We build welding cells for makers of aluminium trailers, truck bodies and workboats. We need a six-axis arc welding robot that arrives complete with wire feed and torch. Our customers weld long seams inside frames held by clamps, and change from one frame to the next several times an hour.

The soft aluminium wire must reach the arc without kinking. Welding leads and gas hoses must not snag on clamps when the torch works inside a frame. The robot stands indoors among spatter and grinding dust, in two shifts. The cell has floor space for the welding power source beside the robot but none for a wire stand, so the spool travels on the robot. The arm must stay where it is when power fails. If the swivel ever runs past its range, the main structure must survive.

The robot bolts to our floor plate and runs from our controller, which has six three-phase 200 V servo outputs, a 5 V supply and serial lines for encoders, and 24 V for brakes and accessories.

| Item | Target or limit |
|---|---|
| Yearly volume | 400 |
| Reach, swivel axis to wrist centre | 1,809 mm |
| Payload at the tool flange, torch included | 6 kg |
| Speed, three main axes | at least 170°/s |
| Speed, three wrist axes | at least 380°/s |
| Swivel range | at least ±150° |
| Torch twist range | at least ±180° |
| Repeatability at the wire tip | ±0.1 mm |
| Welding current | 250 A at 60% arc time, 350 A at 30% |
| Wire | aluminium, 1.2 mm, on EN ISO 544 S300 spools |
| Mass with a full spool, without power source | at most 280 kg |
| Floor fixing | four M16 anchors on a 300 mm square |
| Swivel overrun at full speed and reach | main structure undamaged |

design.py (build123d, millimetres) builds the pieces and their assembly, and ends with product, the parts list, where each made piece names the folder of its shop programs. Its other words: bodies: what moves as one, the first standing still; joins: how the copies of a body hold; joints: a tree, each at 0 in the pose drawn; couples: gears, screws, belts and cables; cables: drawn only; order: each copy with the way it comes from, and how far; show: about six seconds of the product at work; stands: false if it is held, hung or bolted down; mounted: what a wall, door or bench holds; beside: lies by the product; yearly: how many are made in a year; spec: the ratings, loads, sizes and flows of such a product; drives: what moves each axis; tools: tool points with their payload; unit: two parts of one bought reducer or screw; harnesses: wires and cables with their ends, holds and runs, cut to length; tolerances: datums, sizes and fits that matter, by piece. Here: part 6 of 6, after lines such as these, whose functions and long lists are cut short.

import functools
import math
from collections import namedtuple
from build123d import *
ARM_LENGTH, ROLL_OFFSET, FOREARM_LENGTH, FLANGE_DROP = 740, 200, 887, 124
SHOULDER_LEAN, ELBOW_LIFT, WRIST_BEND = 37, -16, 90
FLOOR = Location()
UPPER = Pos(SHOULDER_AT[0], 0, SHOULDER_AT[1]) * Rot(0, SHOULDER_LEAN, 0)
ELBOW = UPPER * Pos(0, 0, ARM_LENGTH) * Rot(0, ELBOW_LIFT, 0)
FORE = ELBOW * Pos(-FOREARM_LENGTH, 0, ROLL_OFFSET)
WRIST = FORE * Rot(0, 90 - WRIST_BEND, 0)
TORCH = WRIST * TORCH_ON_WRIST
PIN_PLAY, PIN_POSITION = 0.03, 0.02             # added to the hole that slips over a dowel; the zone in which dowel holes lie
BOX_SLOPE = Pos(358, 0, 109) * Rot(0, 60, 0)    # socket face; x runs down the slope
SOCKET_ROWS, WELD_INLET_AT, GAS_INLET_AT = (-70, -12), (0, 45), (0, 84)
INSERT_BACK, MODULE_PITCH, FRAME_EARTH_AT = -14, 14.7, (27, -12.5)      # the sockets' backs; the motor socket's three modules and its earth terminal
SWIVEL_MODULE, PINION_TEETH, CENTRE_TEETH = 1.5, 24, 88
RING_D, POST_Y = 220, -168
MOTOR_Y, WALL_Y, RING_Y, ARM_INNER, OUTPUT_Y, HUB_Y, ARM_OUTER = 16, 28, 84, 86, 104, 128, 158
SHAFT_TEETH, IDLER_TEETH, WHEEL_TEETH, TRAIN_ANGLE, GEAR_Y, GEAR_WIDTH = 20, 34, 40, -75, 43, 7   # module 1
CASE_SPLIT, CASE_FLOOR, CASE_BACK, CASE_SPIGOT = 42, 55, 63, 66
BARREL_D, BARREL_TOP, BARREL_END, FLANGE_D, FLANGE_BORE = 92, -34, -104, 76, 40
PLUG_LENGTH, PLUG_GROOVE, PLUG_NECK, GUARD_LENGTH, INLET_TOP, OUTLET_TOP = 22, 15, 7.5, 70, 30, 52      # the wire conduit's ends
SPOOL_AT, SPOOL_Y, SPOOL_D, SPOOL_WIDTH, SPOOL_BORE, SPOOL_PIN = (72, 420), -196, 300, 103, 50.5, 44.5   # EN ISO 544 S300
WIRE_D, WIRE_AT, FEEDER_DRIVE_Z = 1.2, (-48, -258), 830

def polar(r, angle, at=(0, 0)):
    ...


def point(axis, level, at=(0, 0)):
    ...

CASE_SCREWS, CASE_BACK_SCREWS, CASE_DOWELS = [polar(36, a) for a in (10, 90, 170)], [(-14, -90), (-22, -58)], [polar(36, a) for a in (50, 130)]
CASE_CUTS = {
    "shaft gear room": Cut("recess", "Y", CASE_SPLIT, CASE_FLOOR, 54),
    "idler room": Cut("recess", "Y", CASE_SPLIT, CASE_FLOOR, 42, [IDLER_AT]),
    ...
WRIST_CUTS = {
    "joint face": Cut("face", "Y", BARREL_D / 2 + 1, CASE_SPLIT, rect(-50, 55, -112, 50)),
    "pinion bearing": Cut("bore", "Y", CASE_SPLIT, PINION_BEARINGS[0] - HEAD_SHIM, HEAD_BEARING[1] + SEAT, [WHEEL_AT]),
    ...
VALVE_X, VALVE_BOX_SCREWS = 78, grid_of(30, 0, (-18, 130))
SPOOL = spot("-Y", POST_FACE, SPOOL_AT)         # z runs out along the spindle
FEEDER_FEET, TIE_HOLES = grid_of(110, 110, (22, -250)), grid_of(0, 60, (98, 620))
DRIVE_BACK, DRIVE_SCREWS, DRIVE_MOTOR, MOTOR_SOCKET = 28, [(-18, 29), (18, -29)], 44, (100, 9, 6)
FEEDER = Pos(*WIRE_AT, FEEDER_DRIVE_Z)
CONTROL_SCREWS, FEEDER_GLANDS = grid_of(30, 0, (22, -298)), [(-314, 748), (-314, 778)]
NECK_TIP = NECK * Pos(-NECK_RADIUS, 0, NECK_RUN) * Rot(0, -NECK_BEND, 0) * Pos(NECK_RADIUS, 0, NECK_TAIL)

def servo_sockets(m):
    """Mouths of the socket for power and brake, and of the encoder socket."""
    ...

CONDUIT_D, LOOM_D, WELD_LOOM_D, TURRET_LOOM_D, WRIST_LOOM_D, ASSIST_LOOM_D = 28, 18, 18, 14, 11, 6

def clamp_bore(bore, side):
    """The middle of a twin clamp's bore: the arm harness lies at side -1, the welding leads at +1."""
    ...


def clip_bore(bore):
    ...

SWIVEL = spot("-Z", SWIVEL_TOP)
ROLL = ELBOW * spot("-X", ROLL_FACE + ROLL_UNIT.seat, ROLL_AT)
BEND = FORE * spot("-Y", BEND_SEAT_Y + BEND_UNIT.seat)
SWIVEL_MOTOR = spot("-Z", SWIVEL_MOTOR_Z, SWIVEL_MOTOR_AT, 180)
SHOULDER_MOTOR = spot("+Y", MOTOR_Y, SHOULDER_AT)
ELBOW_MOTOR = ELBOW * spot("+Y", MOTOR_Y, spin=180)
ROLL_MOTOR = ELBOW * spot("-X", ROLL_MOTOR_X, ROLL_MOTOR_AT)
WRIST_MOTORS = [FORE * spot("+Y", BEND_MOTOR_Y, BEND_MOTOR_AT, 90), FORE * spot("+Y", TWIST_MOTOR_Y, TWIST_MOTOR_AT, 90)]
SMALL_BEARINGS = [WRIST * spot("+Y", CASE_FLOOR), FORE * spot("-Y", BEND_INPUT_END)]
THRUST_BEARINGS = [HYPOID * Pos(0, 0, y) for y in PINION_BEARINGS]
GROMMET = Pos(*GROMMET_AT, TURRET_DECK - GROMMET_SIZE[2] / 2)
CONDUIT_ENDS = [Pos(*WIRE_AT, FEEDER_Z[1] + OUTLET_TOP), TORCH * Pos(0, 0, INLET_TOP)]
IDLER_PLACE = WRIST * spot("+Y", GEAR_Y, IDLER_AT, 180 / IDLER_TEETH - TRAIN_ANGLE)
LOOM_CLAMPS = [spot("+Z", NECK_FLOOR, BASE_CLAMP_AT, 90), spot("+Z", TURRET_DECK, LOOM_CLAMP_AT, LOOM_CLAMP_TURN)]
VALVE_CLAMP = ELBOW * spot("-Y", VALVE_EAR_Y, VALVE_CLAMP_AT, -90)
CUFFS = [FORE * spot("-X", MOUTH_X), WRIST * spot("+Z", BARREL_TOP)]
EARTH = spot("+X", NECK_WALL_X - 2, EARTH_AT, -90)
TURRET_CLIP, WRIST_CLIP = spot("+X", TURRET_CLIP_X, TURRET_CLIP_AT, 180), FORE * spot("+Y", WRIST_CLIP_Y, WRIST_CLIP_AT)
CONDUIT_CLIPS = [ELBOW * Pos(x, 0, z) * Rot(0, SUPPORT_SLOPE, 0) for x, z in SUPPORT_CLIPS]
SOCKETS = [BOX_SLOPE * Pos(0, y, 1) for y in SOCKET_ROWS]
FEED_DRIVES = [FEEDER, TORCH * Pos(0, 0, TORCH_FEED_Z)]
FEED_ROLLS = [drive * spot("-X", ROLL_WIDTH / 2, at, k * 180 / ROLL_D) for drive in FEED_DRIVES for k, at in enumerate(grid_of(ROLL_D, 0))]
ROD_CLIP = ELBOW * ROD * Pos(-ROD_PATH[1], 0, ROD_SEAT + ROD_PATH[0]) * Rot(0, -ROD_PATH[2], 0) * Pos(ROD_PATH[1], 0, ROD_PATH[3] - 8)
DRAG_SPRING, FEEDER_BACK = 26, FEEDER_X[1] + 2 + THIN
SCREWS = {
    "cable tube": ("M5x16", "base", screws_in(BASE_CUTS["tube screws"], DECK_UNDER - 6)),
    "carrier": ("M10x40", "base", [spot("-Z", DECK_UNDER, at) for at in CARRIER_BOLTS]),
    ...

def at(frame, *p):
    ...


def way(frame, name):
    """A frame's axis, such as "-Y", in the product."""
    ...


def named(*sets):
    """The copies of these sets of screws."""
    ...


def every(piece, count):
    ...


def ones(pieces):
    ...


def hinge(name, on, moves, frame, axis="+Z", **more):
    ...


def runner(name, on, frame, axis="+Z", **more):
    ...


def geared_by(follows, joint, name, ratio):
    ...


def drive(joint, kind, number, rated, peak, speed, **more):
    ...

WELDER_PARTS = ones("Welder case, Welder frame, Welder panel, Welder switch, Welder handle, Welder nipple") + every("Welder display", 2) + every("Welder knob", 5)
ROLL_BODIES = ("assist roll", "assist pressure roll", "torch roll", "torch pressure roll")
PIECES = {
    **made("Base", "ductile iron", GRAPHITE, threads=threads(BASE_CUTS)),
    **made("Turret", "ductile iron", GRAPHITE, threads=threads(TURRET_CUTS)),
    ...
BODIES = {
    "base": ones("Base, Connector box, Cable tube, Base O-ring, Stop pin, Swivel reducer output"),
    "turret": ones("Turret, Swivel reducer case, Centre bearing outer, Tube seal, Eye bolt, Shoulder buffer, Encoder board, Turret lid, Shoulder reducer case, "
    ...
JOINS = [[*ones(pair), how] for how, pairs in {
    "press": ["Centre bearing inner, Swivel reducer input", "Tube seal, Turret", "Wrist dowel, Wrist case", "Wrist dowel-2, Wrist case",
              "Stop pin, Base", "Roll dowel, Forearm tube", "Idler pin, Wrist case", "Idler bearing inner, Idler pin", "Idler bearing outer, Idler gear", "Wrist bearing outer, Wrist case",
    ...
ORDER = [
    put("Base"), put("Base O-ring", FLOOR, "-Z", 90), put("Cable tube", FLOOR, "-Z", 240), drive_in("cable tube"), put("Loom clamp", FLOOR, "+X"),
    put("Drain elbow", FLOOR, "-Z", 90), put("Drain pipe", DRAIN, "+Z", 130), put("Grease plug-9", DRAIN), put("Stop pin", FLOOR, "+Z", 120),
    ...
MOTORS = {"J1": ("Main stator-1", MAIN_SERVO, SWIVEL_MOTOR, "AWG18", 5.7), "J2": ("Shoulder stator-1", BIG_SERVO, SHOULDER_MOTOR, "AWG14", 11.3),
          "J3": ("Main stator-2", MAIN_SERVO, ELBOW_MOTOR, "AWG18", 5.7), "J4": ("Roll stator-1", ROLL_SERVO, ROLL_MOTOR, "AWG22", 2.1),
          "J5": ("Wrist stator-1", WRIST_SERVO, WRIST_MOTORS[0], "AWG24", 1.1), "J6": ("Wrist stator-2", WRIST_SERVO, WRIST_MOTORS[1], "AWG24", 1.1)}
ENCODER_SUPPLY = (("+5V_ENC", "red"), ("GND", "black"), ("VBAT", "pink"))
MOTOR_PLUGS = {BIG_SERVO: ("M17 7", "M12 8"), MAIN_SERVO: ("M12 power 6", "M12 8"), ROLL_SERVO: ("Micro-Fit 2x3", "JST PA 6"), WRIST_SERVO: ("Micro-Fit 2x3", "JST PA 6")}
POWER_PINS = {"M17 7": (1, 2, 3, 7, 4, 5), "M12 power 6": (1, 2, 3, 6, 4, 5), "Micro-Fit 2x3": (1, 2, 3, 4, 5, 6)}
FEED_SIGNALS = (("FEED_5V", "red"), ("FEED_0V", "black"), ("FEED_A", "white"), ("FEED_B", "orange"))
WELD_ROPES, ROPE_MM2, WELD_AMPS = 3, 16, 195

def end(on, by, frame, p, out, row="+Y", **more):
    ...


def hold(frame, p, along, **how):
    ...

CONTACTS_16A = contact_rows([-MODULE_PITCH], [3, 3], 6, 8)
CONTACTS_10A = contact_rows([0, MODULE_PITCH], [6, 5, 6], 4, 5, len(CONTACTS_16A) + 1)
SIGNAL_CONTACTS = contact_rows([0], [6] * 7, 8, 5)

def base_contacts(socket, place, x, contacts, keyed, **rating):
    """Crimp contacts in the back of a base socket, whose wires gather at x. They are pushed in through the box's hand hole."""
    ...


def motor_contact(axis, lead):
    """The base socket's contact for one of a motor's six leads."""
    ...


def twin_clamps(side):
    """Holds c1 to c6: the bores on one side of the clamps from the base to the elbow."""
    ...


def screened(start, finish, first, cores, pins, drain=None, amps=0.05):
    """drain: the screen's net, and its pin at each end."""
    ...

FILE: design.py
def pair(net, start, first, finish, size, amps):
    return [[net + sign, f"{start}.{first + k}", f"{finish}.{k + 1}", f"{size} PTFE {colour}", amps] for k, (sign, colour) in enumerate((("+", "red"), ("-", "blue")))]


def weld_ropes(start, finish, first=1):
    """The welding lead, in fine-stranded ropes that bear twisting."""
    return [["WELD+", f"{start}.{k + 1}", f"{finish}.{first + k}", f"{ROPE_MM2} mm2 silicone black", round(WELD_AMPS / WELD_ROPES)] for k in range(WELD_ROPES)]


def hose(start, finish, d=6, bore=4):
    """It bears the heat of the welding lead beside it."""
    return {"kind": f"PTFE hose {d}x{bore}", "d": d, "from": start, "to": finish}


def run(cover, *via):
    return {"via": list(via), "cover": cover}


# Insulator, liner and guide keep the live wire and its drive off the feeder's case. The case holds only 24 V besides, and has no earth lead for welding current to stray into
ARM_ENDS = {"power 16 A": base_contacts("Base socket-1", SOCKETS[0], -MODULE_PITCH, CONTACTS_16A, "larger contacts, which fit no other module", amps=16, mm2=4),
            "power": base_contacts("Base socket-1", SOCKETS[0], MODULE_PITCH / 2, {**CONTACTS_10A, "PE": FRAME_EARTH_AT},
                                   "male insert, coding pins on the near side", amps=10, mm2=2.5),
            "signal": base_contacts("Signal socket-1", SOCKETS[1], 0, SIGNAL_CONTACTS, "female insert, coding pins on the far side"),
            "board": {"board": "Encoder board-1", "ref": "J1"},
            "earth": end(named("earth")[0], "ring M5", EARTH, (0, 0, 1), "+X", "+Z"),
            "assist": end("Feed control-1", "ferrule", FLOOR, (60, *FEEDER_GLANDS[0]), "+X", "+Z", pitch=3.5),
            "junction": end("Valve box-1", "Micro-Fit 2x5", ELBOW, (VALVE_X, -38, 165), "-X", "+Z")}
ARM_WIRES = [["PE", "power.PE", "earth.1", "AWG14 green-yellow", 0],
             ["+5V", "signal.13", "board.1", "AWG22 PTFE red", 0.35], ["GND", "signal.14", "board.2", "AWG22 PTFE black", 0.35],
             ["+5V", "signal.35", "board.3", "AWG22 PTFE red", 0.35], ["GND", "signal.36", "board.4", "AWG22 PTFE black", 0.35],
             *pair("ASSIST", "signal", 15, "assist", "AWG20", 2.5), *pair("FEED", "signal", 19, "junction", "AWG20", 2.5),
             ["VALVE+", "signal.25", "junction.7", "AWG24 PTFE orange", 0.25], ["VALVE-", "signal.26", "junction.8", "AWG24 PTFE blue", 0.25]]
ARM_CABLES = [screened("signal", "assist", 17, (("ASSIST_A", "white"), ("ASSIST_B", "brown")), 3, ("ASSIST_SCREEN", 33, 5)),
              screened("signal", "junction", 21, FEED_SIGNALS, 3, ("FEED_SCREEN", 34, 9))]
for n, (axis, (stator, motor, place, size, amps)) in enumerate(MOTORS.items()):
    for name, plug, mouth in zip((axis, f"{axis} encoder"), MOTOR_PLUGS[motor], servo_sockets(motor)):
        ARM_ENDS[name] = end(stator, plug, place, mouth, "+X", fitted_in_place=True, keyed="axis label and lead length")
    leads = [("U", size, "red", amps), ("V", size, "white", amps), ("W", size, "black", amps), ("PE", size, "green-yellow", 0),
             *[(f"BRAKE{sign}", "AWG22" if amps > 3 else "AWG24", "yellow", 0.8 if amps > 3 else 0.3) for sign in "+-"]]
    ARM_WIRES += [[f"{axis}_{net}", motor_contact(axis, k), f"{axis}.{pin}", f"{gauge} PTFE {colour}", load]
                  for k, (pin, (net, gauge, colour, load)) in enumerate(zip(POWER_PINS[MOTOR_PLUGS[motor][0]], leads), 1)]
    ARM_CABLES.append(screened("board", f"{axis} encoder", 3 * n + 5, ENCODER_SUPPLY, 1, amps=0.11))
    ARM_CABLES.append(screened("signal", f"{axis} encoder", 2 * n + 1, ((f"{axis}_PS+", "blue"), (f"{axis}_PS-", "violet")), 4, (f"{axis}_SCREEN", 27 + n, 6)))

# Across J1 both looms rise through the cable tube and stand in a free loop over the turret, so that 550 mm of each share the twist
HARNESSES = [
    {"name": "Arm", "after": "Earth lock washer-1", "ends": ARM_ENDS, "wires": ARM_WIRES, "cables": ARM_CABLES,
     "holds": {**twin_clamps(-1), "box": hold(LOOM_CLAMPS[0] * Pos(0, -36, 0), clamp_bore(LOOM_D, -1), "+Y"),
               "deck": hold(LOOM_CLAMPS[1] * Pos(0, 24, 0), clamp_bore(LOOM_D, -1), "+Y"),
               "cheek": hold(TURRET_CLIP, clip_bore(TURRET_LOOM_D), "+X", by="Turret loom clip-1"), "basin": hold(Pos(-40, 0, 326) * Rot(0, 0, -40), (0, 0, 0), "-Y"),
               "grommet": hold(GROMMET, (0, 0, 0), "+X", by="Board grommet-1"),
               "elbow": hold(ELBOW * Pos(-92, 13, 110) * Rot(0, 0, -40), (0, 0, 0), "+X"), "trough": hold(FORE, (360, 70, 8), "-X"),
               "clip": hold(WRIST_CLIP, clip_bore(WRIST_LOOM_D), "-X", by="Wrist loom clip-1"),
               "gland": hold(FLOOR, (FEEDER_BACK + 8, *FEEDER_GLANDS[0]), "-X", by="Feeder gland-1"),
               **{f"post {k + 1}": hold(FLOOR, (x + 8, POST_Y + 4, z), "+Z", tie="Spool post-1") for k, (x, z) in enumerate(TIE_HOLES)}},
     "runs": [["power 16 A", 150, "box"], ["power", 150, "box"], ["signal", 134, "box"], ["earth", 150, "box"],
              run("braid", "box", 36, "c1", 810, [50, -13, 26], [-2, -10, 70], [-2, -10, 150], [-3, -10, 230], [-6, -10, 340], [38, -12, 400], [86, -8, 335], [58, 21, 281], "c2", 24, "deck", 70, "c3"),
              run("sleeve", "deck", 90, [-20, 88, 300], "cheek", 45, "basin"), run("sleeve", "deck", 170, [-24, 66, 290], [-20, 36, 270], [10, 31, 252], "grommet", 51, "board"),
              *[run("sleeve", "basin", length, [-120, -50, 318], plug) for plug, length in (("J1", 140), ("J1 encoder", 170))],
              *[run("sleeve", "basin", length, [-25, -30, 370], plug) for plug, length in (("J2", 110), ("J2 encoder", 165))],
              run("sleeve", "basin", 400, [-52, -50, 370], [0, -84, 420], [80, -130, 470], "post 1", 60, "post 2", 350, [160, -160, 690], [225, -210, 715], [245, -280, 748], "gland", 125, "assist"),
              run("sleeve 27", "c3", 440, [0, 215, 300], [-30, 210, 400], at(UPPER, 25, 200, 90), "c4", 398,
                  "c5", 530, at(UPPER, -50, 205, 680), at(UPPER, -135, 210, 730), at(UPPER, -160, 170, 805), "c6"),
              ["c6", 37, "elbow"], ["elbow", 60, "J4"], ["elbow", 150, at(ELBOW, -60, 12, 86), at(ELBOW, -28, 30, 100), at(ELBOW, -42, 40, 126), "J4 encoder"],
              *[run("sleeve", "elbow", length, at(ELBOW, x, 0, 80), at(ELBOW, x - 10, -58, 79), at(ELBOW, -114, -68, 40), plug) for plug, length, x in (("J3", 203, -75), ("J3 encoder", 248, -65))],
              run("braid", "elbow", 212, at(ELBOW, -70, 0, 158), at(ELBOW, 0, -24, 166), "junction"),
              run("braid", "elbow", 510, at(ELBOW, -84, 14, 165), at(ELBOW, -125, 11, 196), at(FORE, 500, 18, 0), at(FORE, 445, 52, 0), "clip", 38, "trough"),
              *[["trough", length, plug] for plug, length in (("J5", 45), ("J5 encoder", 45), ("J6", 65), ("J6 encoder", 80))]]},

    {"name": "Welding leads", "after": "Earth lock washer-1",
     "ends": {"inlet": end("Welding inlet-1", "screw", BOX_SLOPE, (*WELD_INLET_AT, -23), "-Z", pitch=8, after="@connector box"),
              "gas": end("Gas inlet-1", "fitting", BOX_SLOPE, (*GAS_INLET_AT, -17), "-Z", after="@connector box"),
              "terminal": end("Valve box-1", "screw", ELBOW, (VALVE_X, -2, 172), "-X", pitch=8), "valve": end("Valve box-1", "fitting", ELBOW, (VALVE_X, -22, 172), "-X")},
     "holds": {**twin_clamps(1), "box": hold(LOOM_CLAMPS[0] * Pos(0, -36, 0), clamp_bore(LOOM_D, 1), "+Y"),
               "elbow": hold(VALVE_CLAMP, clamp_bore(LOOM_D, 1), "+Y", by="Loom clamp-3", after="Loom clamp-3")},
     "wires": weld_ropes("inlet", "terminal"), "cables": [hose("gas", "valve")],
     "runs": [["inlet", 131, "box"], ["gas", 150, "box"], ["elbow", 79, "terminal"], ["elbow", 85, "valve"],
              run("sleeve", "box", 36, "c1", 810, [54, 13, 26], [2, 10, 70], [2, 10, 150], [3, 10, 230], [9, 10, 340], [57, 14, 402], [106, 16, 335], [79, 42, 281], "c2", 67, "c3",
                  485, [20, 230, 300], [-5, 225, 400], at(UPPER, 70, 200, 90), "c4", 420,
                  "c5", 490, at(UPPER, -20, 215, 725), at(UPPER, -90, 195, 820), "c6", 140, at(ELBOW, -92, 14, 156), at(ELBOW, -60, 2, 168), "elbow")]},
    {"name": "Torch cable", "after": "Loom clamp-3",      # clamped behind the elbow and moulded into the coupling; between them it twists freely, and the cuff holds only its cloth sleeve
     "ends": {"terminal": end("Valve box-1", "screw", ELBOW, (VALVE_X, -2, 198), "-X", pitch=8), "valve": end("Valve box-1", "fitting", ELBOW, (VALVE_X, -22, 198), "-X"),
              "junction": end("Valve box-1", "Micro-Fit 2x4", ELBOW, (VALVE_X, -38, 196), "-X", "+Z"),
              "torch": end("Torch coupling-1", "mould", WRIST, (0, 0, -180), "+Z")},
     "holds": {"elbow": hold(VALVE_CLAMP, clamp_bore(LOOM_D, -1), "-Y", by="Loom clamp-3"),
               "mouth": hold(CUFFS[0], (0, 0, 1), "+Z", by="Sleeve cuff-1"), "wrist": hold(CUFFS[1], (0, 0, -6), "-Z")},
     "wires": [*weld_ropes("terminal", "torch", 8), *pair("FEED", "junction", 1, "torch", "AWG20", 2.5)],
     "cables": [hose("valve", "torch", 5, 3), screened("junction", "torch", 3, FEED_SIGNALS, 3, ("FEED_SCREEN", 7, 7))],
     "runs": [["terminal", 79, "elbow"], ["valve", 85, "elbow"], ["junction", 90, "elbow"], run("sleeve", "elbow", 478, at(FORE, 700, -5, 0), "mouth"),
              run("grey sleeve 42", "mouth", 565, at(FORE, 300, -10, 20), at(FORE, 110, 12, 95), "wrist"),
              ["wrist", 154, "torch"]]},
    {"name": "Assist feed lead", "after": "Feed control-1",
     "ends": {"control": end("Feed control-1", "Micro-Fit 2x1", FLOOR, (24, -283, 760), "+Y", "+X"), "motor": end("Feed drive-1", "Micro-Fit 2x1", FEEDER, (82, 22, 0), "+Y", "+X")},
     "wires": pair("ASSIST_MOTOR", "control", 1, "motor", "AWG20", 2.5), "runs": [run("sleeve", "control", 140, "motor")]},
    {"name": "Torch feed lead",
     "ends": {"coupling": end("Torch coupling-1", "Micro-Fit 2x4", WRIST, (0, 23, -202), "+Y", "+Z"), "motor": end("Feed drive-2", "Micro-Fit 2x4", FEED_DRIVES[1], MOTOR_SOCKET, "+X")},
     "wires": pair("FEED", "coupling", 1, "motor", "AWG20", 2.5), "cables": [screened("coupling", "motor", 3, FEED_SIGNALS, 3, ("FEED_SCREEN", 7, 7))],
     "runs": [run("sleeve", "coupling", 130, "motor")]},
]


def through(body, frame, p, along):
    return [body, at(frame, *p), way(frame, along)]


CONDUIT_PEAK = FORE * Pos(-70, 0, 216) * Rot(0, -22, 0)
TO_TORCH = [through("forearm", CONDUIT_PEAK, (0, 0, 0), "-X"), through("flange", TORCH * Pos(14, 0, 180) * Rot(0, 18, 0), (0, 0, 0), "-Z"), through("flange", CONDUIT_ENDS[1], (0, 0, GUARD_LENGTH), "-Z")]
# The conduit's slack loop behind the elbow: the body that it goes with, place, heading and climb.
# Its 1740 mm span the whole travel of shoulder and elbow
SLACK_LOOP = [through(body, Pos(p) * Rot(0, 0, heading) * Rot(0, -climb, 0), (0, 0, 0), "+X") for body, p, heading, climb in (
    ("turret", (40, -262, 1127), 0, 23), ("elbow", (445, -167, 1115), 29, -8), ("elbow", (660, -2, 1103), 42, 3),
    ("elbow", (795, 190, 1160), 98, 45), ("elbow", (650, 215, 1298), -152, 18))]
# The welding wire from the spool, its conduit from the feeder to the torch, and the conduit's two guards. The conduit arches freely over the forearm,
# and is only drawn through a point of it; with the torch turned back past 140 degrees it leans on the forearm's side
CONDUITS = [
    {"d": WIRE_D, "finish": "aluminium", "through": [through("turret", FLOOR, (*WIRE_AT, z), "+Z") for z in (SPOOL_AT[1] + 82, FEEDER_DRIVE_Z - 37)]},
    {"d": 10, "finish": "#d8407e plastic", "through": [
        through("turret", CONDUIT_ENDS[0], (0, 0, GUARD_LENGTH), "+Z"), *SLACK_LOOP,
        *[through("elbow", clip, (0, 0, 0), "-X") for clip in CONDUIT_CLIPS[::-1]], through("elbow", ROD_CLIP, (10, 0, 0), "+Z"), *TO_TORCH]},
    {"d": 18, "finish": "#3a3560 plastic", "through": TO_TORCH},
    {"d": 18, "finish": "black rubber", "through": SLACK_LOOP[1:3]},
]


def pin_holes(cuts, *names):
    return [{"at": at(FLOOR, *point(cut.axis, (cut.top + cut.end) / 2, place)), "size": "H7", "position": PIN_POSITION}
            for cut in map(cuts.get, names) for place in cut.places]


# Datums: the joint face, then what locates on it. The wrist's three pin holes are reamed in one set-up in each piece
WRIST_DATUMS = {side: [at(FLOOR, *point("Y", CASE_SPLIT, polar(36, 70))), *[at(FLOOR, x, CASE_SPLIT + 5 * side, z) for x, z in CASE_DOWELS]] for side in (-1, 1)}
TOLERANCES = {
    "Wrist case": {"datums": WRIST_DATUMS[1], "features": pin_holes(CASE_CUTS, "dowels", "idler pin")},
    "Wrist body": {"datums": WRIST_DATUMS[-1], "features": pin_holes(WRIST_CUTS, "dowels", "idler pin")},
}

SEAM = [(30.5, -46.5, 5.5, -48, 42, -49), (23, -30, -11.5, -46, 47, -43), (11.5, -14.5, -24, -37, 52, -27), (-6, -2.5, -31, -18, 56, 3), (-29.5, 2.5, -34, 12, 55, 44)]

product = {
    "name": "Six-axis arc welding robot, 1809 mm reach",
    "yearly": 400,
    "pieces": PIECES,
    "bodies": {body: parts + named(*[name for name, (_, on, _) in SCREWS.items() if on == body]) for body, parts in BODIES.items()},
    "joins": JOINS,
    "joints": [     # the controller ends each range, short of the hard stops of J1 to J3; on a plain floor it must also keep the arm off the floor
        hinge("J1", "base", "turret", FLOOR, range=[-170, 170]),
        hinge("J2", "turret", "upper arm", UPPER * Pos(0, RING_Y, 0), "+Y", range=[-165 - SHOULDER_LEAN, 90 - SHOULDER_LEAN]),
        hinge("J3", "upper arm", "elbow", ELBOW * Pos(0, RING_Y, 0), "+Y", range=[-85 - ELBOW_LIFT, 180 - ELBOW_LIFT]),
        hinge("J4", "elbow", "forearm", ROLL, range=[-190, 190]),
        hinge("J5", "forearm", "wrist", BEND, "-Z", range=[WRIST_BEND - 130, WRIST_BEND + 110]),
        hinge("J6", "wrist", "flange", WRIST * Pos(0, 0, BARREL_END), range=[-220, 220]),
        runner("swivel input", "turret", SWIVEL, "-Z"), runner("swivel rotor", "turret", SWIVEL_MOTOR, "-Z"),
        runner("shoulder rotor", "turret", SHOULDER_MOTOR), runner("elbow rotor", "elbow", ELBOW_MOTOR),
        runner("roll input", "elbow", ROLL), runner("roll rotor", "elbow", ROLL_MOTOR),
        runner("bend input", "forearm", BEND, "-Z"), runner("bend rotor", "forearm", WRIST_MOTORS[0]),
        runner("twist pinion", "wrist", THRUST_BEARINGS[1]), runner("twist idler", "wrist", IDLER_PLACE),
        runner("twist shaft", "wrist", SMALL_BEARINGS[0]), runner("twist rotor", "forearm", WRIST_MOTORS[1]),
        runner("spool", "turret", SPOOL * Pos(0, 0, 40), holds_by=["Drag washer-1", "Spool hub-1"]),
        *[runner(name, on, place) for name, on, place in zip(ROLL_BODIES, ("turret", "turret", "flange", "flange"), FEED_ROLLS)],
    ],
    "couples": [
        geared_by("swivel input", "J1", "Swivel", -32.54),
        {"follows": "swivel rotor", "drive": "swivel input", "ratio": -CENTRE_TEETH / PINION_TEETH, "between": ones("Swivel pinion, Centre gear")},
        geared_by("shoulder rotor", "J2", "Shoulder", 141), geared_by("elbow rotor", "J3", "Elbow", -126),
        geared_by("roll input", "J4", "Roll", -50), geared_by("bend input", "J5", "Bend", -50),
        {"follows": "roll rotor", "drive": "roll input", "between": ones("Roll motor pulley, Roll pulley"), "belt": "Roll belt-1"},
        {"follows": "bend rotor", "drive": "bend input", "between": ones("Wrist motor pulley, Bend pulley"), "belt": "Bend belt-1"},
        {"follows": "twist pinion", "drive": "J6", "ratio": 18, "between": ones("Hypoid pinion, Hypoid ring"), "unit": True},
        {"follows": "twist idler", "drive": "twist pinion", "ratio": -WHEEL_TEETH / IDLER_TEETH, "between": ones("Idler gear, Twist gear")},
        {"follows": "twist shaft", "drive": "twist idler", "ratio": -IDLER_TEETH / SHAFT_TEETH, "between": ones("Twist shaft, Idler gear")},
        {"follows": "twist rotor", "drive": "twist shaft", "between": ones("Wrist motor pulley-2, Twist pulley"), "belt": "Twist belt-1"},
        {"follows": "assist pressure roll", "drive": "assist roll", "ratio": -1, "between": ones("Pressure shaft, Feed shaft")},
        {"follows": "torch pressure roll", "drive": "torch roll", "ratio": -1, "between": ones("Pressure shaft-2, Feed shaft-2")},
    ],
    "drives": [      # motor torque x ratio x 0.8 (0.7 in the wrist), or what reducer, belt and bearings bear if that is less
        drive("J1", "Main", 1, 300, 900, 195), drive("J2", "Shoulder", 1, 715, 1600, 197), drive("J3", "Main", 2, 245, 610, 205),
        drive("J4", "Roll", 1, 50, 90, 425), drive("J5", "Wrist", 1, 17.9, 44, 425), drive("J6", "Wrist", 2, 12, 30, 629, **{"with": "J5"}),
        {"joint": "assist roll", "by": ones("Feed drive, Feed shaft"), "rated": 1.2, "peak": 3, "speed": 1750},
        {"joint": "torch roll", "by": ones("Feed drive-2, Feed shaft-2"), "rated": 1.2, "peak": 3, "speed": 1750},
    ],
    "tools": [{"on": "Hollow flange-1", "at": at(WRIST, 0, 0, -FLANGE_DROP), "payload_kg": 6}],
    "harnesses": HARNESSES,
    "cables": CONDUITS,
    "tolerances": TOLERANCES,
    "order": ORDER,
    "show": [
        {"move": dict(zip(MOTORS, SEAM[0])), "seconds": 1.5},
        *[{"move": {**dict(zip(MOTORS, pose)), "assist roll": -720 * k, "torch roll": 720 * k, "spool": -60 * k}, "seconds": 0.8, "steady": True}
          for k, pose in enumerate(SEAM) if k],
        {"move": dict.fromkeys(MOTORS, 0), "seconds": 1.5},
    ],
    "stands": False,
    "mounted": ["Base-1", *every("Anchor bolt", 4)],
    "beside": WELDER_PARTS,     # its cables to the base and to the work are laid on site, and left off
    "spec": {"grams": 215000 + 30000, "mates": [["Base-1", "holes 300"]],
             "flows": [{"of": "argon", "bar": 0.1, "in": at(WRIST, 0, 0, -182), "out": at(TORCH * NECK_TIP, 0, 0, 83), "bore": 2}]},
}
